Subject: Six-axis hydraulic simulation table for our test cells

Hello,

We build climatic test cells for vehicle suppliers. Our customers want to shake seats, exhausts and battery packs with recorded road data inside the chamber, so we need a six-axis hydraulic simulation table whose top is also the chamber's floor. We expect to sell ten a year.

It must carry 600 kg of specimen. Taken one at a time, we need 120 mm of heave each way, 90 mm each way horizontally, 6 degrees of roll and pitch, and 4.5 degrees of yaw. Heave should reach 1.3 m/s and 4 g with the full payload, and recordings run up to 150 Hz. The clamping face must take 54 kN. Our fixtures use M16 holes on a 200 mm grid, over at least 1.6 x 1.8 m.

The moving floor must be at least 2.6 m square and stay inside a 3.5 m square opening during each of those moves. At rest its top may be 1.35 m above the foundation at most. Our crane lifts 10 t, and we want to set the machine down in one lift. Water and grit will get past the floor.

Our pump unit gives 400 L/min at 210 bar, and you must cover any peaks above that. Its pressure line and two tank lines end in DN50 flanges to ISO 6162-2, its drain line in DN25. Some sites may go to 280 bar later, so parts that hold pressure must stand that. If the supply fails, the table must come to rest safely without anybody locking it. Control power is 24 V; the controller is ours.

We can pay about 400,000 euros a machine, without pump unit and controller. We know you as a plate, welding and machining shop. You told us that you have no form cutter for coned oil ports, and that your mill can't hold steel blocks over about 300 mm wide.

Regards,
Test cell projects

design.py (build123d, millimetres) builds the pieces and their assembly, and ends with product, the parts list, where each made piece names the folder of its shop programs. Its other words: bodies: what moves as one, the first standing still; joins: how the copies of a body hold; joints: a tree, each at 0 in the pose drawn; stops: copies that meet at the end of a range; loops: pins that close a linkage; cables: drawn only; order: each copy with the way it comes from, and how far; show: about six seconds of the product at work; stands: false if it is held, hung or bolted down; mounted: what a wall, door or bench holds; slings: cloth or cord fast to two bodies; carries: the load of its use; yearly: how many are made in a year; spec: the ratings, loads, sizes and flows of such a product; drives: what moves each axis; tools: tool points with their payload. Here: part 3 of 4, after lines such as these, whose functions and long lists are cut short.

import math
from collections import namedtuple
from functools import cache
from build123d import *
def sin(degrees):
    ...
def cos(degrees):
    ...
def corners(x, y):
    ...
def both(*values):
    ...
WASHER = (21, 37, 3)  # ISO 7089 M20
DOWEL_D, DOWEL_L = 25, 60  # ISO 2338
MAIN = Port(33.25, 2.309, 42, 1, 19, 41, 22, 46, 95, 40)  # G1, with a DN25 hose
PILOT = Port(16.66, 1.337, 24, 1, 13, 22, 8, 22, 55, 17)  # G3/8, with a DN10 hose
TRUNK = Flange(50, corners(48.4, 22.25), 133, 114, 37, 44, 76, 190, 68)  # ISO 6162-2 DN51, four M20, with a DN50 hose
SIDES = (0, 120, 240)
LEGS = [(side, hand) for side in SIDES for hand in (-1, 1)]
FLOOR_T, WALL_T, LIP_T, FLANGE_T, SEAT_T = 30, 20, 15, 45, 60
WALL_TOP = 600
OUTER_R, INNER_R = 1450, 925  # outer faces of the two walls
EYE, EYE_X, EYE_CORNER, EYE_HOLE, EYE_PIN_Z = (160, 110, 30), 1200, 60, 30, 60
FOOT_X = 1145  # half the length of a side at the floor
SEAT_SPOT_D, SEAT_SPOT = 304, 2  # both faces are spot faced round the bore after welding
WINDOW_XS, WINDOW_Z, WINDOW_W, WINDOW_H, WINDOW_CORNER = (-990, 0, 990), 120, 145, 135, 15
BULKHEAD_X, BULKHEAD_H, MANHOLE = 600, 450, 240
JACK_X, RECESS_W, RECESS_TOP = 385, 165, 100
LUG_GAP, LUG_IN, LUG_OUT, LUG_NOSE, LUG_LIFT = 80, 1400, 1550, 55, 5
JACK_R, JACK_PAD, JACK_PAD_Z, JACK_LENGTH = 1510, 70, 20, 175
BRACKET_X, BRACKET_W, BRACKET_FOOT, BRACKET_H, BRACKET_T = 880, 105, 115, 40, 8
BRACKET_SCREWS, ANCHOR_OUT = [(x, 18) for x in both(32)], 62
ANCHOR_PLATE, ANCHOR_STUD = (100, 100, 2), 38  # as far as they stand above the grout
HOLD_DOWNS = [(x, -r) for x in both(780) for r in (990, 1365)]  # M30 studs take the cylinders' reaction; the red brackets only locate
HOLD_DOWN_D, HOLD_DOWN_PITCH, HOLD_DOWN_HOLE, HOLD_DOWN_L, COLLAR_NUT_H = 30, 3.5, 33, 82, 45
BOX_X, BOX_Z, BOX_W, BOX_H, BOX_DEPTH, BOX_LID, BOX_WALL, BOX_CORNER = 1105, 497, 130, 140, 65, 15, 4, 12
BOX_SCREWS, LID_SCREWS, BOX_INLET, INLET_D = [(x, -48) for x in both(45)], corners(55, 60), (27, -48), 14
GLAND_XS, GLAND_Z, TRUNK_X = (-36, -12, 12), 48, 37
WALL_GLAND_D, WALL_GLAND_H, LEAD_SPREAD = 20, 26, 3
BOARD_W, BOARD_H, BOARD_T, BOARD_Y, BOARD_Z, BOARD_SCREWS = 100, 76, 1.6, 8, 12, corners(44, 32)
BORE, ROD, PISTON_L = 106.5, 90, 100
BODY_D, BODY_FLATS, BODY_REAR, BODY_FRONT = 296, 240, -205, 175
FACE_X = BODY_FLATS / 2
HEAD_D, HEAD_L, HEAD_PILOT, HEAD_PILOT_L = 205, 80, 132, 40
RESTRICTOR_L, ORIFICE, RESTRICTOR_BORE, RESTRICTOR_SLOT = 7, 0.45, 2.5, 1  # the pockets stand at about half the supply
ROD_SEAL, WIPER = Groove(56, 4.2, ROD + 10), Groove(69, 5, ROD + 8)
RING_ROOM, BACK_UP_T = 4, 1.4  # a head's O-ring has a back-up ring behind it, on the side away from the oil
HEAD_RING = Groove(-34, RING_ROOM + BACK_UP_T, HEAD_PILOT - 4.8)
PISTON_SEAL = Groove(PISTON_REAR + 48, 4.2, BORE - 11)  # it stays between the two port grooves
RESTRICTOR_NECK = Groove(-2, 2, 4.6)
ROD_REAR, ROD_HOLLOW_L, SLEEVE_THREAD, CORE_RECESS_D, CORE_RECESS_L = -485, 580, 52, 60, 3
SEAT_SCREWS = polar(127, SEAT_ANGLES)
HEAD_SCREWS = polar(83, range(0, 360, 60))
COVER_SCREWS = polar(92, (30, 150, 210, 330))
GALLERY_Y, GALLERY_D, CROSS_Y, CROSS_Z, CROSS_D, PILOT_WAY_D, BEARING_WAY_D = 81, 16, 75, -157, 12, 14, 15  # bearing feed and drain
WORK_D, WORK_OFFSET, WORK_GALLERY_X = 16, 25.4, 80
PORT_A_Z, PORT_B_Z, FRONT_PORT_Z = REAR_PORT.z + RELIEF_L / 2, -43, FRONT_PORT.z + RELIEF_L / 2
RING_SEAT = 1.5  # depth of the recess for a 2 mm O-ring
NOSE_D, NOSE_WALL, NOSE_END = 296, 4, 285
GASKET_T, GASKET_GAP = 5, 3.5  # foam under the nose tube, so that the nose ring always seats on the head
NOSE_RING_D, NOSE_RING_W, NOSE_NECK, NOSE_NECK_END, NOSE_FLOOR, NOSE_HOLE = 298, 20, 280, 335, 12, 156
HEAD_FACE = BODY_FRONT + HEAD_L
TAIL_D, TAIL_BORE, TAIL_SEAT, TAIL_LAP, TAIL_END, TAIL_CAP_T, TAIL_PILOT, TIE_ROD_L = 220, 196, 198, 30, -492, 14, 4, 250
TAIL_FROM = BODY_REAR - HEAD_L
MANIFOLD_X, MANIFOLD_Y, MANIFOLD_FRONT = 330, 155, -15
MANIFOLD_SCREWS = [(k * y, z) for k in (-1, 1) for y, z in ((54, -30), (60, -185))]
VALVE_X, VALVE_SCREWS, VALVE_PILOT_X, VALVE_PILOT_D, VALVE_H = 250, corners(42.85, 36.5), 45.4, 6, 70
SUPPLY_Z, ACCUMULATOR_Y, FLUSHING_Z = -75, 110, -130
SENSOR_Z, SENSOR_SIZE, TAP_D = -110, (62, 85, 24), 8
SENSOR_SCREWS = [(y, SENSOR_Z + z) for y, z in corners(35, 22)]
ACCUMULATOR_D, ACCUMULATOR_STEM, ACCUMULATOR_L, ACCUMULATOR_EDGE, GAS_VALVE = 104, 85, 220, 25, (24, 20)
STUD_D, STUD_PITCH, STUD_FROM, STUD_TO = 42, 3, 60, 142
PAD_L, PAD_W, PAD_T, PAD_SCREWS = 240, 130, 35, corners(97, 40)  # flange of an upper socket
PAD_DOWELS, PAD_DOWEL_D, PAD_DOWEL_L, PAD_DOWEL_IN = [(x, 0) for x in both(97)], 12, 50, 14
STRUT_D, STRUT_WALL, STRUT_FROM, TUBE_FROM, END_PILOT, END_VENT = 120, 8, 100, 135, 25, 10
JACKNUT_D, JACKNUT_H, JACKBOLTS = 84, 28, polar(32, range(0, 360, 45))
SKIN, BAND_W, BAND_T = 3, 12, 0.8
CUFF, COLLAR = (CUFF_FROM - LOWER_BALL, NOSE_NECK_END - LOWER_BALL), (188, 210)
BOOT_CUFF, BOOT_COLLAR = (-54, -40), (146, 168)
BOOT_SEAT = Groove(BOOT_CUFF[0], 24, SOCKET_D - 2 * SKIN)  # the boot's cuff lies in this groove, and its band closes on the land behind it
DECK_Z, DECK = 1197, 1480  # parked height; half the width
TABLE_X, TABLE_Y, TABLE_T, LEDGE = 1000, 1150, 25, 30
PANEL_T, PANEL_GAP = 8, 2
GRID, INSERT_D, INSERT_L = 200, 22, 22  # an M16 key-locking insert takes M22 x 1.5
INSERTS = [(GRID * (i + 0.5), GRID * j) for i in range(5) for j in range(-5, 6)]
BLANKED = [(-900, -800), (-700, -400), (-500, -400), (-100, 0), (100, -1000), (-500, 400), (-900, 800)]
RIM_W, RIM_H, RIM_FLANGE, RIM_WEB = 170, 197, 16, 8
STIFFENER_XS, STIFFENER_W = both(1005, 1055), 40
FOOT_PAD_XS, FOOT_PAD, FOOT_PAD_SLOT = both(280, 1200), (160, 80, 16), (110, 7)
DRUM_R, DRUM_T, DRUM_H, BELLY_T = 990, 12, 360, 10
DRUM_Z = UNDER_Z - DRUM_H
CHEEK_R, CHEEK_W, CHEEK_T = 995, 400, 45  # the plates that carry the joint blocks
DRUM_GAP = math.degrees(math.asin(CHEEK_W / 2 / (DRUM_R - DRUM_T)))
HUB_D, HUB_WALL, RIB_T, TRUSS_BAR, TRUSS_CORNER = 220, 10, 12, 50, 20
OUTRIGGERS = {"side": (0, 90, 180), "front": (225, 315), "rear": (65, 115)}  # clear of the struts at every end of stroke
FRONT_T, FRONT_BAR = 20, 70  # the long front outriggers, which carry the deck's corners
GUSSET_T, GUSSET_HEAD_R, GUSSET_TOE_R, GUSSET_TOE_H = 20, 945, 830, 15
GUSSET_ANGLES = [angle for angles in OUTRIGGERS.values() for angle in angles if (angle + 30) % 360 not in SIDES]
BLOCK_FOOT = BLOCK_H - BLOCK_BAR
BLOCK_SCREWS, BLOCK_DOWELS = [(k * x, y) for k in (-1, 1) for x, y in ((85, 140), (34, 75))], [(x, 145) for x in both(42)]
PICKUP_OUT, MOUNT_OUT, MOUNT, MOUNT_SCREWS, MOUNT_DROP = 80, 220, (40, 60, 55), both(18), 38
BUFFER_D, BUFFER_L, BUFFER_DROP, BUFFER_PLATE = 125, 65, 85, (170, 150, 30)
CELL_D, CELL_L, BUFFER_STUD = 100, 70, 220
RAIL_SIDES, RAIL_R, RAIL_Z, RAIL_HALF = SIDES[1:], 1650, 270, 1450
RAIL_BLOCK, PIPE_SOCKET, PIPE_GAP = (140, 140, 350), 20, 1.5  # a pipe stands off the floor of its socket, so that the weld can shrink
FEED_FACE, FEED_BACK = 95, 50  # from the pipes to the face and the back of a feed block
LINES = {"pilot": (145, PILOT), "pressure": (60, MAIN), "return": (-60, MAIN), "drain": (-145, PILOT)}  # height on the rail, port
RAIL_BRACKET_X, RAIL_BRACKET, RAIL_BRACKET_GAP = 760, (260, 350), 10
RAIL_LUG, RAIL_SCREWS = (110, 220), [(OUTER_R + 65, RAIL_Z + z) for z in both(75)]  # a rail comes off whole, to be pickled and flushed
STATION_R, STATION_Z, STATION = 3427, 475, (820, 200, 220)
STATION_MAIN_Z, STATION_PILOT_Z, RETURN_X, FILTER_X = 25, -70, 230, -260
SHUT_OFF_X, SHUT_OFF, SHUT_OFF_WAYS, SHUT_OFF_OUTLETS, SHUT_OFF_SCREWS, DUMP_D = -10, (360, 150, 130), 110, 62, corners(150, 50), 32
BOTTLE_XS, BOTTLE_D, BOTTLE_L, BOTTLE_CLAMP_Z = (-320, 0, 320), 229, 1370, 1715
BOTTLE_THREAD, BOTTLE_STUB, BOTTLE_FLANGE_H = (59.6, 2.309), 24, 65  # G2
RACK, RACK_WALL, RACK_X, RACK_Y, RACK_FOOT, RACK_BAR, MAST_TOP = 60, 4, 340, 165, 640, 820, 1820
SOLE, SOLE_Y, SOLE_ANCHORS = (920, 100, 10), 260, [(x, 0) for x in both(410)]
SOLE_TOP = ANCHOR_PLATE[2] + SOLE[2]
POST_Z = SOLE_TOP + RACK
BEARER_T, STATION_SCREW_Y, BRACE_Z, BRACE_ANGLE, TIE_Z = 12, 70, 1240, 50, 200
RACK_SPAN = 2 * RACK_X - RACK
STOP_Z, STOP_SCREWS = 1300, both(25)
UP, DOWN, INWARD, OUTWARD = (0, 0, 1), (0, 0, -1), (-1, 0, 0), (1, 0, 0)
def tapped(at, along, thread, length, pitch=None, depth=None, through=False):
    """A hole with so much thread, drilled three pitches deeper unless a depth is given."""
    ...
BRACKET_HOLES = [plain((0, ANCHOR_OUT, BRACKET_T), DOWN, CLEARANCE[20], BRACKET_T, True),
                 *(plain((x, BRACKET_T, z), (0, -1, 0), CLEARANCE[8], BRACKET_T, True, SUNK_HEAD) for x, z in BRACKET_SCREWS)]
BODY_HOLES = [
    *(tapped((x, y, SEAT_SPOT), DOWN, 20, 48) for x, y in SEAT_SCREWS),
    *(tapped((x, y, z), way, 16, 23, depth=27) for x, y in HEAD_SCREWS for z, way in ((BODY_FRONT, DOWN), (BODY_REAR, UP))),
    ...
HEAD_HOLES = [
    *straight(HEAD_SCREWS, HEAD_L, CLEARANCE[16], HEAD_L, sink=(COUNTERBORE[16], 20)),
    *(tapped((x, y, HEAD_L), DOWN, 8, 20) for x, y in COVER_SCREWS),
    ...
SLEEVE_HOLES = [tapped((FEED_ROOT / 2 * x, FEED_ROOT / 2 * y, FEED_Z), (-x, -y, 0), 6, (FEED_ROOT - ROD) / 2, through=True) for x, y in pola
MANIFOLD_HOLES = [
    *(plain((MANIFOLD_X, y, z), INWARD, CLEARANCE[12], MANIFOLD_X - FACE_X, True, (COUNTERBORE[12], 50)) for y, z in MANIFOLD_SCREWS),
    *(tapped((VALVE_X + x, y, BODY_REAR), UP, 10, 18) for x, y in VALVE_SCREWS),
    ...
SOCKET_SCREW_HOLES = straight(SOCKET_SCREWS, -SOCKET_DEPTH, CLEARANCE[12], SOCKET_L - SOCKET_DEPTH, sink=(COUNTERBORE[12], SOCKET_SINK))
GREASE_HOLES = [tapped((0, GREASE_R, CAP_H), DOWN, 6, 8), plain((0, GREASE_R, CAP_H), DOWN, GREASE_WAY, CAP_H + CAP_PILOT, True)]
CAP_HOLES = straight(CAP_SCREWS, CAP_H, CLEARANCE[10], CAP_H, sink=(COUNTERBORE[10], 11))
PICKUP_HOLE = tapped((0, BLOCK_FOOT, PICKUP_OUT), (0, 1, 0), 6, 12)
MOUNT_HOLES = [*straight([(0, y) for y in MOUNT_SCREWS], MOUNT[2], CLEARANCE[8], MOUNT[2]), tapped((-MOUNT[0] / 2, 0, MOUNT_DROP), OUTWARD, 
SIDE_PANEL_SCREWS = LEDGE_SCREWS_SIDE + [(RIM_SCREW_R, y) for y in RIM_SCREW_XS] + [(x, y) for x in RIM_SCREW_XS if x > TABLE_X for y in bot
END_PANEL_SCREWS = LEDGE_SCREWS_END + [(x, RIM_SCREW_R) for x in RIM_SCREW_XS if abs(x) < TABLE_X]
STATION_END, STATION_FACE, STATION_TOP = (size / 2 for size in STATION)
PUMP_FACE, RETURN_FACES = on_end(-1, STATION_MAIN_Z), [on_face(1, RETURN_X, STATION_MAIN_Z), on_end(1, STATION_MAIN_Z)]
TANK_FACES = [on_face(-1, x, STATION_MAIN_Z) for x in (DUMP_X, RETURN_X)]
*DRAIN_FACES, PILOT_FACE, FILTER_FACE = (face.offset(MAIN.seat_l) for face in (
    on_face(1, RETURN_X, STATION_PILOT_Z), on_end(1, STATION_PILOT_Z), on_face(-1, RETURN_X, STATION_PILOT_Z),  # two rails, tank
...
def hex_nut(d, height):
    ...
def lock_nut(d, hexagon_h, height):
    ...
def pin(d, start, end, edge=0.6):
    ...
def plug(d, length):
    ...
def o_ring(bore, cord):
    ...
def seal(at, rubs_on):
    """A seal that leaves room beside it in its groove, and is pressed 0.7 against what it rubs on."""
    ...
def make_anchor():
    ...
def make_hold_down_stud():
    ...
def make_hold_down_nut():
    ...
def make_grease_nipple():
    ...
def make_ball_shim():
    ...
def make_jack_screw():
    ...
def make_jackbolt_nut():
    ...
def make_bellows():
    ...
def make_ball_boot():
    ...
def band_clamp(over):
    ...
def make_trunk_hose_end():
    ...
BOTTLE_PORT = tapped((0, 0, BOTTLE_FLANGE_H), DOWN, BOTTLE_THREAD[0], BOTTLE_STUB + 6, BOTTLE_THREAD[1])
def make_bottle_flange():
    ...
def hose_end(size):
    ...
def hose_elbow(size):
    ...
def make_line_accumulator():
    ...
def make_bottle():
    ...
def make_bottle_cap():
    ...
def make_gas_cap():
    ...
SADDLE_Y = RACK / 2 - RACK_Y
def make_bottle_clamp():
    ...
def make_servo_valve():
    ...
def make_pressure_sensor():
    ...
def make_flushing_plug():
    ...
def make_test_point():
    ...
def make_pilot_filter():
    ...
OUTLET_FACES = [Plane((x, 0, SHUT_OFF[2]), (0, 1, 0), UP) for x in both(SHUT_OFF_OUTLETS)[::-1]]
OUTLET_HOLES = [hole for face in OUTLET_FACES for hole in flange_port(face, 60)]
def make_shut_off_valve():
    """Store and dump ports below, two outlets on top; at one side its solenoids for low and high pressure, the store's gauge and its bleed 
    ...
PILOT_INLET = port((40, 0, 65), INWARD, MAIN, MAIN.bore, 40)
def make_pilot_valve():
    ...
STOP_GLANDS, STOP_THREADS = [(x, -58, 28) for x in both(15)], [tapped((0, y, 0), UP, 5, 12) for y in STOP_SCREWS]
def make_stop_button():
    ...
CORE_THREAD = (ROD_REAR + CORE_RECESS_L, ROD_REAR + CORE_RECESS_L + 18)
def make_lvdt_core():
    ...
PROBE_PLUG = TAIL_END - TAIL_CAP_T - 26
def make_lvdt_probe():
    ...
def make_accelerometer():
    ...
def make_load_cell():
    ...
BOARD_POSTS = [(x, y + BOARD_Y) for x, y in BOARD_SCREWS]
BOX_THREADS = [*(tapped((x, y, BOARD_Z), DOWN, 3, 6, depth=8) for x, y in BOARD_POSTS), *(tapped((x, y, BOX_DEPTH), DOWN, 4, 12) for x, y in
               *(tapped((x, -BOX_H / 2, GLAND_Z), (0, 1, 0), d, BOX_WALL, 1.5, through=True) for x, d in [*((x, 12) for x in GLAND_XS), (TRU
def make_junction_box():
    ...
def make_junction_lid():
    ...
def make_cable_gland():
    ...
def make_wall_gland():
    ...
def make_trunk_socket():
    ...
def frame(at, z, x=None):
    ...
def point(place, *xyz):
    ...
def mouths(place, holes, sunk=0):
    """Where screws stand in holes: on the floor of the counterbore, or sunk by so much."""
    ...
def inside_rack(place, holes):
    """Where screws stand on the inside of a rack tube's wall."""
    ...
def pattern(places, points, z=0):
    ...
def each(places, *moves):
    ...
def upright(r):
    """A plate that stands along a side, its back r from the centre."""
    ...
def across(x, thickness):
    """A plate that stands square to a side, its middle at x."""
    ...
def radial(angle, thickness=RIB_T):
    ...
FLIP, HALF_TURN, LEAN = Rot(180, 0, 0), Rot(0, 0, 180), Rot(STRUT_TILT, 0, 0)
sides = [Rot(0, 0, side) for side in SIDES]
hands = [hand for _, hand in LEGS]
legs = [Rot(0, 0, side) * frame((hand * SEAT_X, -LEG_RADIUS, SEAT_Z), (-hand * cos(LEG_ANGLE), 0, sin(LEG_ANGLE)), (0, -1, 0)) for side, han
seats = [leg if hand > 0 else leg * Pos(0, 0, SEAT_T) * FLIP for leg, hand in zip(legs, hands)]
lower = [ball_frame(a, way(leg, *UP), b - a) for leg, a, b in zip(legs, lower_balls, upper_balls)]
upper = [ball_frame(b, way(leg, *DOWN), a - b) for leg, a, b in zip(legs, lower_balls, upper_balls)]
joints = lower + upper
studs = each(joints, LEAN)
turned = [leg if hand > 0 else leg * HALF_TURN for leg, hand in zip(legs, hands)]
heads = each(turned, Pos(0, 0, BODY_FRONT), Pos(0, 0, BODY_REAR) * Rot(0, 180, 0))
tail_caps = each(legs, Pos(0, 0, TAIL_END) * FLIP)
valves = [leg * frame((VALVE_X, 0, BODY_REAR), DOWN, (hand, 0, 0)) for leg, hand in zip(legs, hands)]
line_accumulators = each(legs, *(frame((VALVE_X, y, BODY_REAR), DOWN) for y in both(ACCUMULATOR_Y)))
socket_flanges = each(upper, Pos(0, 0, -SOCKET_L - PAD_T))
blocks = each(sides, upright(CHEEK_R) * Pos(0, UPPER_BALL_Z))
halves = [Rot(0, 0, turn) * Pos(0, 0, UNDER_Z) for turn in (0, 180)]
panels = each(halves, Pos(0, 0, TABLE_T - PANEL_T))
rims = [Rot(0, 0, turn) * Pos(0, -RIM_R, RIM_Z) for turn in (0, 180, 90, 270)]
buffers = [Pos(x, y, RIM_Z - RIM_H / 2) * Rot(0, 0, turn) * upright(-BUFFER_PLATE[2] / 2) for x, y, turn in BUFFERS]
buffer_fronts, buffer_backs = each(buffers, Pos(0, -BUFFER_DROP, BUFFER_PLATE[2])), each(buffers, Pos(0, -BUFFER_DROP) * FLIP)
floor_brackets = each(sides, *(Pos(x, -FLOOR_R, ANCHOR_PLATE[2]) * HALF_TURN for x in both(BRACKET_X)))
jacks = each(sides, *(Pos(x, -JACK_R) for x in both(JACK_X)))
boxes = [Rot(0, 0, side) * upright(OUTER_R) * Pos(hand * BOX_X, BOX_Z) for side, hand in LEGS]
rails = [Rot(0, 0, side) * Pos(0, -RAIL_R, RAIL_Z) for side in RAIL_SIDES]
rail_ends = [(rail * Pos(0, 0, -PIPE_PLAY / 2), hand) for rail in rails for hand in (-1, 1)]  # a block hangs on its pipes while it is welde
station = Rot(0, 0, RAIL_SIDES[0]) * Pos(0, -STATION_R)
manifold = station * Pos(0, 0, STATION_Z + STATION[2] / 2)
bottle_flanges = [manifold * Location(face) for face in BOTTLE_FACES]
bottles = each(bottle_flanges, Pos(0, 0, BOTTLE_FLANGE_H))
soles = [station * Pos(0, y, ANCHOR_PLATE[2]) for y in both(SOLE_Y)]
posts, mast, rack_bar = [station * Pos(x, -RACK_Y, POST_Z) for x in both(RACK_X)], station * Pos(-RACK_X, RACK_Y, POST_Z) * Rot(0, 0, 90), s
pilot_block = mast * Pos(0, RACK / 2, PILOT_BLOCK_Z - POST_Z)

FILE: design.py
pilot_accumulator, pilot_valve, *pilot_outlets = [pilot_block * Location(face) for face in PILOT_BLOCK_FACES]
pilot_supply = [manifold * Location(PILOT_FACE), mouths(pilot_valve, PILOT_INLET)[0]]
shut_off = manifold * frame((SHUT_OFF_X, STATION_FACE, STATION_MAIN_Z), (0, 1, 0), INWARD)
rail_brackets = [Rot(0, 0, side) * across(x, BRACKET_T) for side in RAIL_SIDES for x in both(RAIL_BRACKET_X)]
mounts = each(blocks, frame((0, BLOCK_FOOT, MOUNT_OUT), (0, -1, 0), OUTWARD))
stop_button = station * frame((RACK_X, -RACK_Y - RACK / 2, STOP_Z), (0, -1, 0), OUTWARD)
ELBOW_SWING = 40  # the lower elbows are turned outward, past the accumulator


def leg_elbow(leg, hand, line):
    high, (out, z) = LINES[line][0] > 0, (WORK_OFFSET, SUPPLY_Z) if LINES[line][1] is MAIN else (VALVE_PILOT_X, CROSS_Z)
    k, swing = hand if high else -hand, 0 if high else ELBOW_SWING
    return leg * frame((VALVE_X - k * out, k * MANIFOLD_Y, z), (0, k, 0), (sin(swing), 0, -cos(swing)))


def rail_port(end, line, outer):
    rail, hand = rail_ends[end]
    if outer:
        face = FEED_FACE if end in REAR_ENDS else RAIL_BLOCK[1] / 2
        return rail * frame((hand * (RAIL_HALF + RAIL_BLOCK[0] / 2), -face, LINES[line][0]), (0, -1, 0), (hand, 0, 0))
    return rail * frame((hand * (RAIL_HALF + RAIL_BLOCK[0]), 0, LINES[line][0]), (hand, 0, 0), UP)


on_station = lambda *faces: [manifold * Location(face) for face in faces]
station_ports = {"pilot": pilot_outlets, "pressure": [shut_off * Location(face) for face in OUTLET_FACES],  # for the right and the left rail
                 "return": on_station(*RETURN_FACES), "drain": on_station(*DRAIN_FACES[:2])}
FRONT_ENDS, REAR_ENDS = (3, 0), (1, 2)  # of the rails: left, right; right, left
lines_of = lambda size: [line for line in LINES if LINES[line][1] is size]
elbows = lambda size: [*(leg_elbow(leg, hand, line) for leg, hand in zip(legs, hands) for line in lines_of(size)),
                       *(rail_port(end, line, True) for end in FRONT_ENDS for line in lines_of(size))]
hose_ends = lambda size: [rail_port(end, line, False) for line in lines_of(size) for end in range(4)]
feed_ends = lambda size: [place for line in lines_of(size) for place in (*(rail_port(end, line, True) for end in REAR_ENDS), *station_ports[line])]
trunk_ends = [*feed_ends(MAIN), *on_station(PUMP_FACE, *TANK_FACES)]
rail_blocks = [rail * Rot(0, 90 - 90 * hand, 0) * Pos(RAIL_HALF + RAIL_BLOCK[0] / 2, 0) for rail, hand in rail_ends]
on_manifold = lambda y, z: frame((MANIFOLD_X, y, z), OUTWARD, UP)
along_x = lambda z: frame((0, 0, z), OUTWARD, (0, 1, 0))

PLACES = {
    "Floor plate": sides,
    "Outer wall": each(sides, upright(OUTER_R - WALL_T)),
    "Inner wall": each(sides, upright(INNER_R - WALL_T)),
    "Cylinder seat": seats,
    "Seat wing": seats,
    "End plate": each(sides, *(across(x, WALL_T) for x in both(FOOT_X - WALL_T / 2))),
    "Bulkhead": each(sides, *(across(x, WALL_T) for x in both(BULKHEAD_X))),
    "Pocket liner": pattern(sides, [(x, WALL_T - OUTER_R) for x in WINDOW_XS], FLOOR_T),
    "Drip lip": each(sides, Pos(0, 0, WALL_TOP)),
    "Top flange": each(sides, Pos(0, 0, WALL_TOP + LIP_T)),
    "Lifting eye": each(sides[1:], *(upright(OUTER_R - (WALL_T + EYE[2]) / 2) * Pos(x, WALL_TOP + LIP_T + FLANGE_T) for x in both(EYE_X))),
    "Jack lug": each(sides, *(across(x + offset, WALL_T) for x in both(JACK_X) for offset in both((LUG_GAP + WALL_T) / 2))),
    "Jack pad": each(jacks, Pos(0, 0, JACK_PAD_Z)),
    "Jack screw": jacks,
    "Floor bracket": floor_brackets,

    "Bracket screw": [place for bracket in floor_brackets for place in mouths(bracket, BRACKET_HOLES[1:])],
    "Anchor": pattern(floor_brackets, [(0, ANCHOR_OUT)], -ANCHOR_PLATE[2]) + pattern(soles, SOLE_ANCHORS, -ANCHOR_PLATE[2]),
    "Anchor nut": pattern(floor_brackets, [(0, ANCHOR_OUT)], BRACKET_T) + pattern(soles, SOLE_ANCHORS, SOLE[2]),
    "Hold down stud": pattern(sides, HOLD_DOWNS),
    "Hold down nut": pattern(sides, HOLD_DOWNS, FLOOR_T),
    "Cylinder body": legs,
    "Gallery plug": each(legs, Pos(WORK_GALLERY_X, WORK_OFFSET, BODY_FRONT - 1)),
    "Port plug": [mouths(leg, BODY_HOLES[-1:], 2)[0] for leg in legs],
    "Piston rod": legs,
    "Piston seal": legs,
    "Bearing head": heads,
    "Bearing sleeve": heads,
    "Restrictor": [place for head in heads for place in mouths(head, SLEEVE_HOLES)],
    "Rod seal": heads,
    "Wiper": heads,
    "Head O-ring": each(heads, Pos(0, 0, HEAD_RING.z + RING_ROOM / 2)),
    "Back-up ring": each(heads, Pos(0, 0, HEAD_RING.z + RING_ROOM)),
    "Gallery O-ring": pattern(heads, [(0, y) for y in both(GALLERY_Y)], RING_SEAT / 2),
    "Head plug": [place for head in heads for place in mouths(head, [h for h in HEAD_HOLES if h.pitch == 1], 1)],
    "Head screw": [place for head in heads for place in mouths(head, HEAD_HOLES[: len(HEAD_SCREWS)])],
    "Seat screw": pattern(legs, SEAT_SCREWS, SEAT_T - SEAT_SPOT),
    "Nose gasket": legs,
    "Nose tube": turned,
    "Nose ring": legs,
    "Nose screw": pattern(legs, COVER_SCREWS, HEAD_FACE + NOSE_FLOOR),
    "LVDT core": legs,
    "LVDT probe": legs,
    "Tie rod": pattern(legs, COVER_SCREWS, TAIL_FROM + 16),
    "Tail tube": legs,
    "Tail cap": tail_caps,
    "Tie nut": pattern(tail_caps, COVER_SCREWS, TAIL_CAP_T),
    "Probe nut": each(tail_caps, Pos(0, 0, TAIL_CAP_T)),
    "Valve manifold": legs,
    "Work O-ring": each(legs, *(frame((FACE_X + RING_SEAT / 2, y, z), OUTWARD) for y, z in ((-WORK_OFFSET, PORT_A_Z), (WORK_OFFSET, PORT_B_Z)))),
    "Pilot O-ring": each(legs, *(frame((FACE_X + RING_SEAT / 2, y, CROSS_Z), OUTWARD) for y in both(CROSS_Y))),
    "Manifold screw": [place for leg in legs for place in mouths(leg, MANIFOLD_HOLES[: len(MANIFOLD_SCREWS)])],
    "Servo valve": valves,
    "Valve screw": pattern(valves, VALVE_SCREWS, VALVE_H - 5),
    "Line accumulator": [*line_accumulators, pilot_accumulator],
    "Gas cap": each(line_accumulators, Pos(0, 0, ACCUMULATOR_L)),
    "Flushing plug": each(legs, *(on_manifold(y, FLUSHING_Z) for y in both(ACCUMULATOR_Y))),
    "Test point": each(legs, *(on_manifold(y, SUPPLY_Z) for y in both(ACCUMULATOR_Y))),
    "Sensor O-ring": each(legs, *(on_manifold(y, SENSOR_Z) * Pos(0, 0, -RING_SEAT / 2) for y in both(WORK_OFFSET))),
    "Pressure sensor": each(legs, on_manifold(0, SENSOR_Z)),
    "Sensor screw": each(legs, *(on_manifold(y, z) * Pos(0, 0, SENSOR_SIZE[2]) for y, z in SENSOR_SCREWS)),
    "Ball socket": joints,
    "Socket screw": [place for joint in joints for place in mouths(joint, SOCKET_SCREW_HOLES)],
    "Grease nipple": [mouths(joint, GREASE_HOLES)[0] for joint in joints],
    "Ball shim": joints,
    "Ball seat": joints,
    "Ball stud": studs,
    "Ball cap": joints,
    "Cap screw": [place for joint in joints for place in mouths(joint, CAP_HOLES)],
    "Jackbolt nut": studs,
    "Strut end": studs,
    "Strut tube": studs[: len(LEGS)],
    "Bellows": lower,
    "Bellows band": each(lower, Pos(0, 0, CUFF[0] + BAND_W / 4)),
    "Collar band": each(lower, LEAN * Pos(0, 0, sum(COLLAR) / 2)) + each(upper, LEAN * Pos(0, 0, sum(BOOT_COLLAR) / 2)),
    "Ball boot": upper,
    "Boot band": each(upper, Pos(0, 0, BOOT_CUFF[0] + BAND_W / 4)),
    "Socket flange": socket_flanges,
    "Flange screw": pattern(socket_flanges, PAD_SCREWS, PAD_T),
    "Flange dowel": pattern(socket_flanges, PAD_DOWELS, -PAD_DOWEL_IN),
    "Table half": halves,
    "Thread insert": pattern(halves, INSERTS, TABLE_T),
    "Blanking bolt": [Pos(x, y, DECK_Z) for x, y in BLANKED],
    "Hub tube": [Pos(0, 0, DRUM_Z)],
    "Joint rib": [radial(side - 90) for side in SIDES],
    "Drum rib": [radial(side - 30) for side in SIDES],
    "Joint plate": each(blocks, Pos(0, 0, -CHEEK_T)),
    "Drum segment": [Rot(0, 0, side - 90 + DRUM_GAP) * Pos(0, 0, DRUM_Z) for side in SIDES],
    "Drum gusset": [radial(angle, GUSSET_T) for angle in GUSSET_ANGLES],
    "Belly plate": [Pos(0, 0, DRUM_Z - BELLY_T)],
    "Side outrigger": [radial(angle) for angle in OUTRIGGERS["side"]],
    "Front outrigger": [radial(angle, FRONT_T) for angle in OUTRIGGERS["front"]],
    "Rear outrigger": [radial(angle) for angle in OUTRIGGERS["rear"]],
    "Rim beam": rims,
    "Rim stiffener": pattern(rims[:2], [(x, -(RIM_W + RIM_WEB) / 4) for x in STIFFENER_XS]),
    "Rim pad": pattern(rims[:2], [(x, (FOOT_PAD[1] - RIM_W) / 2) for x in FOOT_PAD_XS], -RIM_H / 2 - FOOT_PAD[2]),
    "Side panel": panels,
    "End panel": panels,
    "Panel screw": pattern(panels, SIDE_PANEL_SCREWS + END_PANEL_SCREWS, PANEL_T),
    "Joint block": blocks,
    "Block dowel": pattern(blocks, BLOCK_DOWELS, -DOWEL_L / 2),
    "Block washer": each(pattern(blocks, BLOCK_SCREWS, -CHEEK_T), FLIP),
    "Block screw": each(pattern(blocks, BLOCK_SCREWS, -CHEEK_T - WASHER[2]), FLIP),
    "Pickup block": mounts,
    "Pickup screw": [place for mount in mounts for place in mouths(mount, MOUNT_HOLES[:-1])],
    "Accelerometer": [place for block, mount in zip(blocks, mounts) for place in (*mouths(mount, MOUNT_HOLES[-1:]), *mouths(block, [PICKUP_HOLE]))],
    "Buffer plate": buffers,
    "Buffer": buffer_fronts + buffer_backs,
    "Buffer stud": each(buffer_backs, Pos(0, 0, BUFFER_L + 26)),
    "Buffer nut": each(buffer_fronts + buffer_backs[:1], Pos(0, 0, BUFFER_L)),
    "Load cell": each(buffer_backs[1:], Pos(0, 0, BUFFER_L)),
    "Rail lug": each(rail_brackets, Pos(0, 0, BRACKET_T)),
    "Rail bracket": rail_brackets,
    "Rail screw": each(pattern(rail_brackets, RAIL_SCREWS), FLIP),
    "Main pipe": each(rails, *(along_x(LINES[line][0]) for line in lines_of(MAIN))),
    "Pilot pipe": each(rails, *(along_x(LINES[line][0]) for line in lines_of(PILOT))),
    "Rail block": [rail_blocks[end] for end in sorted(FRONT_ENDS)],
    "Feed block": [rail_blocks[end] for end in REAR_ENDS],
    "Main elbow": elbows(MAIN),
    "Pilot elbow": elbows(PILOT),
    "Main hose end": [*hose_ends(MAIN), *feed_ends(PILOT), *pilot_supply, *on_station(DRAIN_FACES[2])],
    "Pilot hose end": hose_ends(PILOT),
    "Trunk hose end": trunk_ends,
    "Port screw": pattern(bottle_flanges + trunk_ends, TRUNK.screws, TRUNK.t),
    "Rack sole": soles,
    "Rack foot": [station * frame((x, -RACK_FOOT / 2, SOLE_TOP + RACK / 2), (0, 1, 0), OUTWARD) for x in both(RACK_X)],
    "Rack post": posts,
    "Rack mast": [mast],
    "Rack leg": [station * Pos(RACK_X, RACK_Y, POST_Z)],
    "Rack tie": [station * Pos(-RACK_SPAN / 2, y) * along_x(TIE_Z) for y in both(RACK_Y)],
    "Rack brace": [station * frame((0, -RACK_Y, BRACE_Z), (0, -1, 0), (cos(BRACE_ANGLE), 0, sin(BRACE_ANGLE)))],
    "Rack bar": [rack_bar],
    "Rack bearer": [station * Pos(x, 0, STATION_Z - BEARER_T) for x in both(RACK_X)],
    "Pilot block": [pilot_block],
    "Service manifold": [manifold],
    "Station bolt": [station * Pos(x, y, STATION_Z - BEARER_T) * FLIP for x, y in corners(RACK_X, STATION_SCREW_Y)],
    "Pilot filter": on_station(FILTER_FACE),
    "Shut off valve": [shut_off],
    "Shut off screw": pattern([shut_off], SHUT_OFF_SCREWS, SHUT_OFF[2]),
    "Pilot valve": [pilot_valve],
    "Bottle flange": bottle_flanges,
    "Bottle": bottles,
    "Bottle cap": [*each(bottles, Pos(0, 0, BOTTLE_L)), pilot_accumulator * Pos(0, 0, ACCUMULATOR_L)],
    "Bottle clamp": [station * Pos(x, 0, BOTTLE_CLAMP_Z) for x in BOTTLE_XS],
    "Rack screw": inside_rack(rack_bar, RACK_BAR_HOLES) + inside_rack(mast, RACK_MAST_HOLES),
    "Stop button": [stop_button],
    "Stop screw": inside_rack(posts[1], RACK_POST_HOLES),
    "Wall gland": each(boxes, Pos(*BOX_INLET, -WALL_T) * FLIP),
    "Junction box": boxes,
    "Box screw": pattern(boxes, BOX_SCREWS, BOX_WALL),
    "Junction board": each(boxes, Pos(0, BOARD_Y, BOARD_Z)),
    "Board screw": pattern(boxes, BOARD_POSTS, BOARD_Z + BOARD_T),
    "Cable gland": each(boxes, *(frame((x, -BOX_H / 2, GLAND_Z), (0, -1, 0), OUTWARD) for x in GLAND_XS)),
    "Trunk socket": each(boxes, frame((TRUNK_X, -BOX_H / 2, GLAND_Z), (0, -1, 0), OUTWARD)),
    "Junction lid": each(boxes, Pos(0, 0, BOX_DEPTH)),
    "Lid screw": pattern(boxes, LID_SCREWS, BOX_DEPTH + BOX_LID - 5),
}


def placed(name, piece):
    return [place * piece for place in PLACES[name]]


if __name__ == "__main__":
    assembly = Compound(children=[
        *placed("Floor plate", make_floor_plate()),  # Floor plate
        *placed("Outer wall", make_outer_wall()),  # Outer wall
        *placed("Inner wall", make_inner_wall()),  # Inner wall
        *placed("Cylinder seat", make_cylinder_seat()),  # Cylinder seat
        *placed("Seat wing", make_seat_wing()),  # Seat wing
        *placed("End plate", make_end_plate()),  # End plate
        *placed("Bulkhead", make_bulkhead()),  # Bulkhead
        *placed("Pocket liner", make_pocket_liner()),  # Pocket liner
        *placed("Drip lip", make_drip_lip()),  # Drip lip
        *placed("Top flange", make_top_flange()),  # Top flange
        *placed("Lifting eye", make_lifting_eye()),  # Lifting eye
        *placed("Jack lug", make_jack_lug()),  # Jack lug
        *placed("Jack pad", make_jack_pad()),  # Jack pad
        *placed("Jack screw", make_jack_screw()),  # Jack screw
        *placed("Floor bracket", make_floor_bracket()),  # Floor bracket
        *placed("Bracket screw", sunk_screw(25)),  # Bracket screw
        *placed("Anchor", make_anchor()),  # Anchor
        *placed("Anchor nut", lock_nut(20, 18, 24)),  # Anchor nut
        *placed("Hold down stud", make_hold_down_stud()),  # Hold down stud
        *placed("Hold down nut", make_hold_down_nut()),  # Hold down nut
        *placed("Cylinder body", make_cylinder_body()),  # Cylinder body
        *placed("Gallery plug", plug(20, 12)),  # Gallery plug
        *placed("Port plug", plug(16, 10)),  # Port plug
        *placed("Piston rod", make_piston_rod()),  # Piston rod
        *placed("Piston seal", seal(PISTON_SEAL, BORE)),  # Piston seal
        *placed("Bearing head", make_bearing_head()),  # Bearing head
        *placed("Bearing sleeve", make_bearing_sleeve()),  # Bearing sleeve
        *placed("Restrictor", make_restrictor()),  # Restrictor
        *placed("Rod seal", seal(ROD_SEAL, ROD_D)),  # Rod seal
        *placed("Wiper", seal(WIPER, ROD_D)),  # Wiper
        *placed("Head O-ring", o_ring(127, 3)),  # Head O-ring
        *placed("Back-up ring", tube(HEAD_PILOT, (HEAD_PILOT - HEAD_RING.d) / 2, 0, BACK_UP_T)),  # Back-up ring
        *placed("Gallery O-ring", o_ring(18, 2)),  # Gallery O-ring
        *placed("Head plug", plug(8, 8)),  # Head plug
        *placed("Head screw", cap_screw(16, 80)),  # Head screw
        *placed("Seat screw", cap_screw(20, 100)),  # Seat screw
        *placed("Nose gasket", tube(NOSE_D + 2, NOSE_WALL + 2, SEAT_T - SEAT_SPOT, SEAT_T - SEAT_SPOT + GASKET_T)),  # Nose gasket
        *placed("Nose tube", make_nose_tube()),  # Nose tube
        *placed("Nose ring", make_nose_ring()),  # Nose ring
        *placed("Nose screw", cap_screw(8, 30)),  # Nose screw
        *placed("LVDT core", make_lvdt_core()),  # LVDT core
        *placed("LVDT probe", make_lvdt_probe()),  # LVDT probe
        *placed("Tie rod", pin(8, -TIE_ROD_L, 0)),  # Tie rod
        *placed("Tail tube", make_tail_tube()),  # Tail tube
        *placed("Tail cap", make_tail_cap()),  # Tail cap
        *placed("Tie nut", lock_nut(8, 6.8, 9.2)),  # Tie nut
        *placed("Probe nut", hex_nut(16, 8)),  # Probe nut
        *placed("Valve manifold", make_valve_manifold()),  # Valve manifold
        *placed("Work O-ring", o_ring(18, 2)),  # Work O-ring
        *placed("Pilot O-ring", o_ring(15, 2)),  # Pilot O-ring
        *placed("Manifold screw", cap_screw(12, 180)),  # Manifold screw
        *placed("Servo valve", make_servo_valve()),  # Servo valve
        *placed("Valve screw", cap_screw(10, 80)),  # Valve screw
        *placed("Line accumulator", make_line_accumulator()),  # Line accumulator
        *placed("Gas cap", make_gas_cap()),  # Gas cap
        *placed("Flushing plug", make_flushing_plug()),  # Flushing plug
        *placed("Test point", make_test_point()),  # Test point
        *placed("Sensor O-ring", o_ring(TAP_D, 2)),  # Sensor O-ring
        *placed("Pressure sensor", make_pressure_sensor()),  # Pressure sensor
        *placed("Sensor screw", cap_screw(5, 35)),  # Sensor screw
        *placed("Ball socket", make_ball_socket()),  # Ball socket
        *placed("Socket screw", cap_screw(12, 40)),  # Socket screw
        *placed("Grease nipple", make_grease_nipple()),  # Grease nipple
        *placed("Ball shim", make_ball_shim()),  # Ball shim
        *placed("Ball seat", make_ball_seat()),  # Ball seat
        *placed("Ball stud", make_ball_stud()),  # Ball stud
        *placed("Ball cap", make_ball_cap()),  # Ball cap
        *placed("Cap screw", cap_screw(10, 35)),  # Cap screw
        *placed("Jackbolt nut", make_jackbolt_nut()),  # Jackbolt nut
        *placed("Strut end", make_strut_end()),  # Strut end
        *placed("Strut tube", make_strut_tube()),  # Strut tube
        *placed("Bellows", make_bellows()),  # Bellows
        *placed("Bellows band", band_clamp(NOSE_NECK)),  # Bellows band
        *placed("Collar band", band_clamp(STRUT_D)),  # Collar band
        *placed("Ball boot", make_ball_boot()),  # Ball boot
        *placed("Boot band", band_clamp(BOOT_SEAT.d)),  # Boot band
        *placed("Socket flange", make_socket_flange()),  # Socket flange
        *placed("Flange screw", cap_screw(16, 60)),  # Flange screw
        *placed("Flange dowel", pin(PAD_DOWEL_D, 0, PAD_DOWEL_L, 1.2)),  # Flange dowel
        *placed("Table half", make_table_half()),  # Table half
        *placed("Thread insert", tube(INSERT_D, (INSERT_D - 16) / 2, -INSERT_L, 0)),  # Thread insert
        *placed("Blanking bolt", hex_bolt(16, 20)),  # Blanking bolt
        *placed("Hub tube", make_hub_tube()),  # Hub tube
        *placed("Joint rib", make_joint_rib()),  # Joint rib
        *placed("Drum rib", make_drum_rib()),  # Drum rib
        *placed("Joint plate", make_joint_plate()),  # Joint plate
        *placed("Drum segment", make_drum_segment()),  # Drum segment
        *placed("Drum gusset", make_drum_gusset()),  # Drum gusset
        *placed("Belly plate", make_belly_plate()),  # Belly plate
        *placed("Side outrigger", make_side_outrigger()),  # Side outrigger
        *placed("Front outrigger", make_front_outrigger()),  # Front outrigger
        *placed("Rear outrigger", make_rear_outrigger()),  # Rear outrigger
        *placed("Rim beam", make_rim_beam()),  # Rim beam
        *placed("Rim stiffener", make_rim_stiffener()),  # Rim stiffener
        *placed("Rim pad", make_rim_pad()),  # Rim pad
        *placed("Side panel", make_side_panel()),  # Side panel
        *placed("End panel", make_end_panel()),  # End panel
        *placed("Panel screw", sunk_screw(20)),  # Panel screw
        *placed("Joint block", make_joint_block()),  # Joint block
        *placed("Block dowel", pin(DOWEL_D, 0, DOWEL_L, 2.5)),  # Block dowel
        *placed("Block washer", tube(WASHER[1], (WASHER[1] - WASHER[0]) / 2, 0, WASHER[2])),  # Block washer
        *placed("Block screw", cap_screw(20, 80)),  # Block screw
        *placed("Pickup block", make_pickup_block()),  # Pickup block
        *placed("Pickup screw", cap_screw(8, 70)),  # Pickup screw
        *placed("Accelerometer", make_accelerometer()),  # Accelerometer
        *placed("Buffer plate", make_buffer_plate()),  # Buffer plate
        *placed("Buffer", make_buffer()),  # Buffer
        *placed("Buffer stud", pin(20, -BUFFER_STUD, 0)),  # Buffer stud
        *placed("Buffer nut", lock_nut(20, 18, 24)),  # Buffer nut
        *placed("Load cell", make_load_cell()),  # Load cell
        *placed("Rail lug", make_rail_lug()),  # Rail lug
        *placed("Rail bracket", make_rail_bracket()),  # Rail bracket
        *placed("Rail screw", hex_bolt(12, 25)),  # Rail screw
        *placed("Main pipe", make_main_pipe()),  # Main pipe
        *placed("Pilot pipe", make_pilot_pipe()),  # Pilot pipe
        *placed("Rail block", make_rail_block()),  # Rail block
        *placed("Feed block", make_feed_block()),  # Feed block
        *placed("Main elbow", hose_elbow(MAIN)),  # Main elbow
        *placed("Pilot elbow", hose_elbow(PILOT)),  # Pilot elbow
        *placed("Main hose end", hose_end(MAIN)),  # Main hose end
        *placed("Pilot hose end", hose_end(PILOT)),  # Pilot hose end
        *placed("Trunk hose end", make_trunk_hose_end()),  # Trunk hose end
        *placed("Port screw", cap_screw(20, 70)),  # Port screw
        *placed("Rack sole", make_rack_sole()),  # Rack sole
        *placed("Rack foot", make_rack_foot()),  # Rack foot
        *placed("Rack post", make_rack_post()),  # Rack post
        *placed("Rack mast", make_rack_mast()),  # Rack mast
        *placed("Rack leg", make_rack_leg()),  # Rack leg
        *placed("Rack tie", make_rack_tie()),  # Rack tie
        *placed("Rack brace", make_rack_brace()),  # Rack brace
        *placed("Rack bar", make_rack_bar()),  # Rack bar
        *placed("Rack bearer", make_rack_bearer()),  # Rack bearer
        *placed("Pilot block", make_pilot_block()),  # Pilot block
        *placed("Service manifold", make_service_manifold()),  # Service manifold
        *placed("Station bolt", hex_bolt(12, 30)),  # Station bolt
        *placed("Pilot filter", make_pilot_filter()),  # Pilot filter
        *placed("Shut off valve", make_shut_off_valve()),  # Shut off valve
        *placed("Shut off screw", cap_screw(20, 160)),  # Shut off screw
        *placed("Pilot valve", make_pilot_valve()),  # Pilot valve
        *placed("Bottle flange", make_bottle_flange()),  # Bottle flange
        *placed("Bottle", make_bottle()),  # Bottle
        *placed("Bottle cap", make_bottle_cap()),  # Bottle cap
        *placed("Bottle clamp", make_bottle_clamp()),  # Bottle clamp
        *placed("Rack screw", cap_screw(8, 16)),  # Rack screw
        *placed("Stop button", make_stop_button()),  # Stop button
        *placed("Stop screw", cap_screw(5, 12)),  # Stop screw
        *placed("Wall gland", make_wall_gland()),  # Wall gland
        *placed("Junction box", make_junction_box()),  # Junction box
        *placed("Box screw", cap_screw(5, 12)),  # Box screw
        *placed("Junction board", make_junction_board()),  # Junction board
        *placed("Board screw", cap_screw(3, 6)),  # Board screw
        *placed("Cable gland", make_cable_gland()),  # Cable gland
        *placed("Trunk socket", make_trunk_socket()),  # Trunk socket
        *placed("Junction lid", make_junction_lid()),  # Junction lid
        *placed("Lid screw", cap_screw(4, 20)),  # Lid screw
    ])

# ================================================================ the product
S355, S235, CRMO, ALU, ALU_PLATE = "structural steel S355", "mild steel S235", "alloy steel 42CrMo4", "aluminium 6061-T6", "aluminium 5052-H32"
WHITE, BLACK, RED, GREY, RACK_GREY = "#e6e7ec paint", "#1c1c20 paint", "#b5371f paint", "#b9b7ba paint", "#9c9ea2 paint"
BRIGHT, PLATED, YELLOW_ZINC = "steel", "zinc steel", "#cdbf8e paint"


def made(material, finish, *names, **more):
    return {name: {"folder": name.lower().replace(" ", "_"), "material": material, "finish": finish, **more} for name in names}


def standard(size, *names, **more):
    return {name: {"bought": size, **more} for name in names}


def thread(male, d, pitch, start, end):
    return {"male": male, "d": d, "pitch": pitch, "from": [0, 0, start], "to": [0, 0, end]}


def threads_of(holes):
    return [{"male": False, "d": h.thread, "pitch": h.pitch, "from": h.at, "to": Vector(h.at) + Vector(h.along) * h.length} for h in holes]


def bought(name, what, material, finish, grams, *threads, **more):
    return {name: {"bought": what, "material": material, "finish": finish, "grams": grams, **({"threads": list(threads)} if threads else {}), **more}}


MAIN_STUB, PILOT_STUB = (thread(True, size.d, size.pitch, -size.seat_l, -size.stub) for size in (MAIN, PILOT))
# Screws are class 10.9 or 12.9, tightened to torque; they, the studs and the restrictors go in with threadlocker.
PIECES = {
    **made(S355, WHITE, "Floor plate", "Outer wall", "Inner wall", "Cylinder seat", "Seat wing", "End plate", "Bulkhead", "Drip lip", "Top flange",
           "Lifting eye", "Rail lug", "Rail bracket", "Main pipe", "Pilot pipe"),
    **made(S235, WHITE, "Pocket liner"),
    **made(S355, BLACK, "Jack lug", "Jack pad", "Strut tube", "Rail block", "Feed block"),
    **made(S355, BLACK, "Strut end", threads=[thread(False, STUD_D, STUD_PITCH, STRUT_FROM, END_THREAD)]),
    **made(S235, RED, "Floor bracket"),
    **made(CRMO, "#8f9199 paint", "Cylinder body"),
    **made(CRMO, "chrome", "Piston rod"),
    **made(CRMO, "blackened steel", "Bearing head"),
    **made(CRMO, PLATED, "Ball socket", "Socket flange"),
    **made(CRMO, BRIGHT, "Ball stud", threads=[thread(True, STUD_D, STUD_PITCH, STUD_FROM, STUD_TO)]),
    **made("phosphor bronze", "bronze", "Bearing sleeve", threads=threads_of(SLEEVE_HOLES)),
    **made("phosphor bronze", "bronze", "Ball seat", "Ball cap"),
    **made("stainless steel 303", "stainless steel", "Restrictor", threads=[thread(True, 6, 1, RESTRICTOR_NECK.z, -RESTRICTOR_L)]),
    **made(ALU, "aluminium", "Nose tube", "Tail tube", "Tail cap", "Pickup block"),
    **made(ALU, "#8c9468 paint", "Nose ring"),
    **made("aluminium 7075-T6", "aluminium", "Valve manifold"),  # steel of this size can't be held on the mill
    **made("steel C45", PLATED, "Service manifold", "Pilot block"),
    **made(ALU, "#c2beb5 paint", "Table half"),
    **made(ALU_PLATE, "#a09e9c paint", "Side panel", "End panel"),
    **made(ALU, GREY, "Rim beam", "Rim stiffener", "Rim pad", "Hub tube", "Joint plate", "Buffer plate"),
    **made(ALU_PLATE, GREY, "Drum segment", "Belly plate", "Joint rib", "Drum rib", "Side outrigger", "Front outrigger", "Rear outrigger"),
    **made("aluminium 7075-T6", GREY, "Joint block"),
    **made("acetal (POM)", "white plastic", "Buffer"),
    **made(S235, RACK_GREY, "Rack sole", "Rack foot", "Rack post", "Rack mast", "Rack leg", "Rack tie", "Rack brace", "Rack bar", "Rack bearer"),
    **made("FR4", "green plastic", "Junction board"),
    **made(ALU_PLATE, GREY, "Drum gusset"),
    **standard("ISO10642 M8x25", "Bracket screw"),
    **standard("ISO10642 M8x20", "Panel screw", finish=PLATED),
    **standard("ISO4017 M16x20", "Blanking bolt", finish="blackened steel"),
    **standard("ISO4017 M12x30", "Station bolt"),
    **standard("ISO4017 M12x25", "Rail screw"),
    **standard("ISO4762 M20x160", "Shut off screw"),
    **standard("ISO4762 M20x70", "Port screw"),
    **standard("ISO4762 M8x70", "Pickup screw"),
    **standard("ISO4762 M20x80", "Block screw"),
    **standard("ISO4762 M20x100", "Seat screw"),
    **standard("ISO4762 M12x40", "Socket screw"),
    **standard("ISO4762 M16x80", "Head screw"),
    **standard("ISO4762 M16x60", "Flange screw"),
    **standard("ISO4762 M12x180", "Manifold screw", finish="blackened steel"),
    **standard("ISO4762 M10x80", "Valve screw"),
    **standard("ISO4762 M10x35", "Cap screw"),
    **standard("ISO4762 M8x16", "Rack screw"),
    **standard("ISO4762 M8x30", "Nose screw"),
    **standard("ISO4762 M5x35", "Sensor screw"),
    **standard("ISO4762 M5x12", "Box screw", "Stop screw"),
    **standard("ISO4762 M4x20", "Lid screw"),
    **standard("ISO4762 M3x6", "Board screw"),
    **standard("ISO4035 M16x1.5", "Probe nut"),
    **standard("ISO7040 M20", "Buffer nut", "Anchor nut"),
    **standard("ISO7040 M8", "Tie nut"),
    **standard("ISO7089 M20", "Block washer"),
    **standard(f"ROD M8x{TIE_ROD_L}", "Tie rod"),
    **standard(f"ROD M20x{BUFFER_STUD}", "Buffer stud"),
    **standard(f"ISO2338 {DOWEL_D}x{DOWEL_L}", "Block dowel"),
    **standard(f"ISO2338 {PAD_DOWEL_D}x{PAD_DOWEL_L}", "Flange dowel"),
    **standard("ORING 127x3", "Head O-ring", material="rubber NBR"),
    **standard("ORING 18x2", "Gallery O-ring", "Work O-ring", material="rubber NBR"),
    **standard("ORING 15x2", "Pilot O-ring", material="rubber NBR"),
    **standard("ORING 8x2", "Sensor O-ring", material="rubber NBR"),
    **standard("GLAND M12", "Cable gland"),
    **bought("Wall gland", "cable gland M20 x 1.5 with a seal for two leads of 5, and a pin to shut a spare hole", "PA6", "grey plastic", 12,
             thread(True, WALL_GLAND_D, 1.5, 0, -15)),
    **bought("Hold down stud", "bonded anchor stud M30, class 8.8, with its mortar, as far as it stands above the floor", "steel", PLATED, 450,
             thread(True, HOLD_DOWN_D, HOLD_DOWN_PITCH, FLOOR_T - 4, HOLD_DOWN_L)),

    **bought("Hold down nut", "DIN 6331 collar nut M30", "steel", PLATED, 440, thread(False, HOLD_DOWN_D, HOLD_DOWN_PITCH, 0, COLLAR_NUT_H)),
    **bought("Anchor", "grouted anchor plate with an M20 stud, as far as it stands above the floor", "steel", PLATED, 230, thread(True, 20, 2.5, 6, ANCHOR_STUD)),
    **bought("Jack screw", "levelling screw M24 x 175", "steel", PLATED, 580, thread(True, 24, 3, 0, JACK_LENGTH - 20)),
    **bought("Gallery plug", "DIN 906 sealing plug M20 x 1.5", "steel", PLATED, 25, thread(True, 20, 1.5, 0, -12)),
    **bought("Port plug", "DIN 906 sealing plug M16 x 1.5", "steel", PLATED, 13, thread(True, 16, 1.5, 0, -10)),
    **bought("Head plug", "DIN 906 sealing plug M8 x 1", "steel", PLATED, 3, thread(True, 8, 1, 0, -8)),
    **bought("Grease nipple", "DIN 71412 grease nipple M6", "steel", PLATED, 3, thread(True, 6, 1, 0, -5)),
    **bought("Ball shim", "laminated shim 148 x 105 x 1 with six holes, peeled in steps of 0.025", "stainless steel 304", "stainless steel", 63),
    **bought("Nose gasket", "self-adhesive foam gasket 298 x 286 x 5, oil-resistant", "foam", "black rubber", 5),
    **bought("Back-up ring", "scarf-cut PTFE back-up ring 127.2 x 132 x 1.4, for an O-ring of 3", "PTFE", "white plastic", 3, flexible=True),
    **bought("Piston seal", "piston seal 106.5 x 95.5, PTFE ring on an NBR energiser, 600 bar", "rubber NBR", "black rubber", 17),
    **bought("Rod seal", "rod seal 90 x 100, PTFE ring on an NBR energiser", "rubber NBR", "black rubber", 11),
    **bought("Wiper", "rod wiper seal 90 x 98, NBR", "rubber NBR", "black rubber", 5),
    **bought("LVDT core", "LVDT position sensor with sleeve core, 210 mm, 5 V 3.5 kHz", "stainless steel 304", "stainless steel", 780,
             thread(True, SLEEVE_THREAD, 2, *CORE_THREAD)),
    **bought("LVDT probe", "LVDT position sensor with sleeve core, 210 mm, 5 V 3.5 kHz", "stainless steel 304", "stainless steel", 300,
             thread(True, 16, 1.5, PROBE_PLUG + 14, TAIL_END)),
    **bought("Servo valve", "three-stage servo valve with its O-rings, ISO 10372 size 06, 230 L/min, 350 bar, 24 V 7 W", "steel", "#26262a paint", 8500),
    **bought("Line accumulator", "diaphragm accumulator 0.5 L, 330 bar", "steel", "#e2e2e6 paint", 3200, MAIN_STUB,
             thread(True, GAS_VALVE[0], 1.5, ACCUMULATOR_L, ACCUMULATOR_L + GAS_VALVE[1])),
    **bought("Flushing plug", "port plug G1, 420 bar", "steel", PLATED, 650, MAIN_STUB),
    **bought("Gas cap", "dust cap for a gas valve, M24 x 1.5", "PA6", "black plastic", 8, thread(False, GAS_VALVE[0], 1.5, 0, GAS_VALVE[1])),
    **bought("Test point", "test coupling G3/8 with cap", "steel", "#a3283c plastic", 70, PILOT_STUB),
    **bought("Pressure sensor", "differential pressure sensor 350 bar, 24 V 0.5 W", "steel", "#303034 paint", 700),
    **bought("Jackbolt nut", "multi-jackbolt tensioner nut M42 x 3", "steel", "blackened steel", 1000, thread(False, STUD_D, STUD_PITCH, STRUT_FROM - JACKNUT_H, STRUT_FROM)),
    **bought("Bellows", "round bellows 300 mm of coated fabric, 12 folds, 190 to 600 long", "fabric", "#3d4658 plastic", 900),
    **bought("Ball boot", "zip-up gaiter 144 / 120 of coated fabric, 3 folds", "fabric", "#3d4658 plastic", 200),
    **bought("Boot band", "worm-drive band clamp 140-160", "stainless steel 304", "stainless steel", 52, flexible=True),
    **bought("Bellows band", "worm-drive band clamp 280-300", "stainless steel 304", "stainless steel", 85, flexible=True),
    **bought("Collar band", "worm-drive band clamp 120-140", "stainless steel 304", "stainless steel", 45, flexible=True),
    **bought("Thread insert", "key-locking threaded insert M16 in M22 x 1.5, 22 long", "steel", PLATED, 30, thread(True, INSERT_D, 1.5, 0, -INSERT_L), thread(False, 16, 2, 0, -INSERT_L)),
    **bought("Accelerometer", "accelerometer 50 g, IEPE 24 V 0.1 W", "stainless steel 304", "#2a55b0 paint", 90, thread(True, 6, 1, 0, -9)),
    **bought("Load cell", "load cell 100 kN, M20, 10 V 0.3 W", "steel", "#8d8d92 paint", 3500, thread(False, 20, 2.5, 0, 30)),
    **bought("Main elbow", "hose elbow DN25, G1 with its seal, 420 bar", "steel", YELLOW_ZINC, 1300, MAIN_STUB),
    **bought("Pilot elbow", "hose elbow DN10, G3/8 with its seal, 420 bar", "steel", YELLOW_ZINC, 140, PILOT_STUB),
    **bought("Main hose end", "hose fitting DN25, G1 with its seal, 420 bar", "steel", YELLOW_ZINC, 850, MAIN_STUB),
    **bought("Pilot hose end", "hose fitting DN10, G3/8 with its seal, 420 bar", "steel", YELLOW_ZINC, 110, PILOT_STUB),
    **bought("Pilot filter", "screw-in pilot filter 3 um, 420 bar, inlet through its sealed nose", "steel", RACK_GREY, 5000, MAIN_STUB),
    **bought("Trunk hose end", "hose fitting DN50 with its ISO 6162-2 flange and O-ring, 420 bar", "steel", YELLOW_ZINC, 6000),
    **bought("Shut off valve", "off-low-high isolating and dump valve, 1000 L/min, 350 bar, with O-rings, 20 um strainer, and safety valve, gauge and bleed screw for the bottles, 24 V 60 W",
             "steel", "#1f3f8f paint", 52000, *threads_of([hole for hole in OUTLET_HOLES if hole.thread])),
    **bought("Pilot valve", "solenoid valve with check, normally closed, G1, 150 L/min, 350 bar, 24 V 30 W", "steel", "#1f3f8f paint", 5500, MAIN_STUB, *threads_of(PILOT_INLET[1:2])),
    **bought("Bottle flange", "threaded flange ISO 6162-2 DN51 to G2, with its O-ring, 420 bar", "steel", PLATED, 3600, *threads_of([BOTTLE_PORT])),
    **bought("Bottle", "bladder accumulator 32 L, 330 bar, G2", "steel", "#b4b5bb paint", 87000, thread(True, *BOTTLE_THREAD, 0, -BOTTLE_STUB),
             thread(True, GAS_VALVE[0], 1.5, BOTTLE_L, BOTTLE_L + GAS_VALVE[1])),
    **bought("Bottle cap", "gas valve guard M24 x 1.5", "steel", BLACK, 300, thread(False, 24, 1.5, 0, 24)),
    **bought("Bottle clamp", "accumulator band clamp 229 with saddle", "steel", BLACK, 900, *threads_of([tapped((0, SADDLE_Y, 0), (0, 1, 0), 8, 14)])),
    **bought("Stop button", "emergency stop button in its housing with two glands and M12 plug, two channels, 24 V 4 A", "PC", "#d8b020 plastic", 250, *threads_of(STOP_THREADS)),
    **bought("Junction box", "die-cast enclosure 130 x 140 x 65", "aluminium A380", WHITE, 620, *threads_of(BOX_THREADS)),
    **bought("Junction lid", "lid for a die-cast enclosure 130 x 140", "aluminium A380", WHITE, 260),
    **bought("Trunk socket", "panel socket M16, 19 pins, 3 A", "brass", "chrome", 30, thread(True, 16, 1.5, 0, -8)),
}


def copies(*names):
    return [f"{name}-{i + 1}" for name in names for i in range(len(PLACES[name]))]


def share(name, index, among):
    """The copies of a piece that belong to one of so many like units."""
    count = len(PLACES[name]) // among
    return copies(name)[index * count : (index + 1) * count]


def place_of(copy):
    name, _, number = copy.rpartition("-")
    return PLACES[name][int(number) - 1]


SIX = range(len(LEGS))
of_leg = lambda i, *names: [copy for name in names for copy in share(name, i, len(LEGS))]
of_pair = lambda i, *names: [copy for name in names for copy in share(name, i, 2 * len(LEGS))]  # heads and ball joints
of_side = lambda i, *names: [copy for name in names for copy in share(name, i, len(SIDES))]
SOCKET_PARTS, STUD_PARTS = ("Ball socket", "Socket screw", "Grease nipple", "Ball shim", "Ball seat", "Ball cap", "Cap screw"), ("Ball stud", "Jackbolt nut", "Strut end", "Collar band")
# A bellows or boot stretches between its ring or socket and its strut; it is listed with the strut and as a sling
BODIES = {
    "base": copies("Floor plate"),
    **{f"piston {i + 1}": of_leg(i, "Piston rod", "Piston seal", "LVDT core") + of_pair(i, *SOCKET_PARTS) for i in SIX},
    **{f"strut {i + 1}": of_leg(i, "Strut tube", "Bellows", "Ball boot") + of_pair(i, *STUD_PARTS) + of_pair(i + 6, *STUD_PARTS) for i in SIX},
    "table": [*copies("Table half", "Thread insert", "Blanking bolt", "Hub tube", "Joint rib", "Drum rib", "Joint plate", "Drum segment", "Drum gusset", "Belly plate",
                      "Side outrigger", "Front outrigger", "Rear outrigger", "Rim beam", "Rim stiffener", "Rim pad", "Side panel", "End panel", "Panel screw",
                      "Joint block", "Block dowel", "Block washer", "Block screw", "Accelerometer", "Buffer plate", "Buffer", "Buffer stud", "Buffer nut", "Load cell",
                      "Pickup block", "Pickup screw", "Socket flange", "Flange screw", "Flange dowel", "Boot band"), *(copy for i in SIX for copy in of_pair(i + 6, *SOCKET_PARTS))],
}


def joined(how, these, those):
    return [[a, b, how] for a in these for b in those]


def paired(how, these, those):
    return [[a, b, how] for a, b in zip(these, those)]


def welds(these, those):
    """MAG on steel, MIG on aluminium."""
    return joined("weld", these, those)


def half_under(copy):
    return [half for half, k in zip(copies("Table half"), (1, -1)) if k * point(place_of(copy), DRUM_R, 0, RIB_T / 2).X > -1]


def segment_at(angle):
    return of_side((angle + 90) % 360 // 120, "Drum segment")


RIBS = copies("Joint rib", "Drum rib")
RIM_OF = {0: [3], 65: [2], 90: [2], 115: [2], 180: [4], 225: [1, 4], 315: [1, 3]}
OUTRIGGER_ANGLES = dict(zip(copies("Side outrigger", "Front outrigger", "Rear outrigger"), (a for angles in OUTRIGGERS.values() for a in angles)))
JOINS = [
    *(weld for i in range(3) for weld in (
        *welds(of_side(i, "Floor plate"), of_side(i, "Outer wall", "Inner wall", "End plate", "Bulkhead", "Pocket liner", "Jack lug")),
        *welds(of_side(i, "Outer wall", "Inner wall"), of_side(i, "Cylinder seat", "End plate", "Bulkhead", "Drip lip")),
        *welds(of_side(i, "Drip lip"), of_side(i, "Top flange")),
        *(weld for name in ("Floor plate", "Drip lip", "Top flange") for weld in welds(of_side(i, name), of_side((i + 1) % 3, name))))),
    *paired("weld", copies("Seat wing"), copies("Cylinder seat")),
    *(weld for i in range(2) for weld in welds(of_side(i + 1, "Top flange"), share("Lifting eye", i, 2))),
    *(weld for i in SIX for weld in welds(of_leg(i, "Jack pad"), of_leg(i, "Jack lug"))),
    *(weld for i in range(2) for pipes in [share("Main pipe", i, 2) + share("Pilot pipe", i, 2)] for weld in (
        *welds(of_side(i + 1, "Outer wall"), share("Rail lug", i, 2)), *welds(pipes, share("Rail bracket", i, 2) + share("Rail block", i, 2) + share("Feed block", i, 2)))),
    # The studs are bonded into the foundation, and the same mortar fills their holes in the floor plates; only this last is named
    *(join for i in range(3) for join in joined("glue", of_side(i, "Hold down stud"), of_side(i, "Floor plate"))),
    *paired("glue", copies("Nose gasket"), copies("Cylinder seat")),
    # The press closes a sleeve's bore, and unevenly; it is ground to size afterwards, true to the head's pilot
    *paired("press", copies("Bearing sleeve"), copies("Bearing head")),
    *paired("weld", copies("Strut end"), 2 * copies("Strut tube")),
    *paired("clamp", copies("Bellows band"), copies("Nose ring")),
    *paired("clamp", copies("Boot band"), copies("Ball socket")[len(LEGS) :]),
    *paired("clamp", copies("Bellows band", "Boot band", "Collar band"), 2 * copies("Bellows", "Ball boot")),
    # The halves are welded right through from both sides, ahead of the ribs, on a double V that the welder grinds; they are drawn square
    *welds(["Table half-1"], ["Table half-2"]),
    *welds(["Hub tube-1"], RIBS + copies("Table half")),
    *(weld for rib in RIBS + copies("Front outrigger", "Rear outrigger") for weld in welds([rib], half_under(rib))),
    *paired("weld", RIBS, copies("Joint plate", "Drum segment")),
    *(weld for i in range(3) for weld in welds(of_side(i, "Drum segment"), of_side(i, "Joint plate") + of_side((i + 1) % 3, "Joint plate"))),
    *welds(["Table half-1"], ["Drum segment-1", "Drum segment-2", "Joint plate-1", "Joint plate-2"]),
    *welds(["Table half-2"], ["Drum segment-2", "Drum segment-3", "Joint plate-1", "Joint plate-3"]),
    *welds(["Belly plate-1"], RIBS + copies("Drum segment", "Joint plate")),
    *(weld for rib, angle in OUTRIGGER_ANGLES.items() for weld in welds([rib], [*segment_at(angle), *(f"Rim beam-{n}" for n in RIM_OF[angle])])),
    # Outriggers and gussets are welded right through to the drum, on bevels that the welder grinds; they are drawn square
    *(weld for gusset, angle in zip(copies("Drum gusset"), GUSSET_ANGLES) for weld in welds([gusset], [*segment_at(angle), *half_under(gusset), "Belly plate-1"])),
    *welds(copies("Rim beam")[:2], copies("Rim beam")[2:]),
    *(weld for i in range(2) for weld in welds([f"Rim beam-{i + 1}"], share("Rim stiffener", i, 2) + share("Rim pad", i, 2))),
    *welds(["Rim beam-1"], copies("Buffer plate")),
    # The dowels are m6 in H7, only a light drive fit; it is the block over them that keeps them in
    *(join for i in range(3) for join in joined("press", of_side(i, "Block dowel"), of_side(i, "Joint plate"))),
    *(join for i in SIX for join in joined("press", of_leg(i, "Flange dowel"), of_leg(i, "Socket flange"))),
    *welds(copies("Rack sole"), copies("Rack foot")),
    *paired("weld", copies("Rack post", "Rack mast", "Rack leg"), 2 * copies("Rack foot")),
    *paired("weld", copies("Rack post", "Rack mast", "Rack leg"), 2 * copies("Rack bearer")),
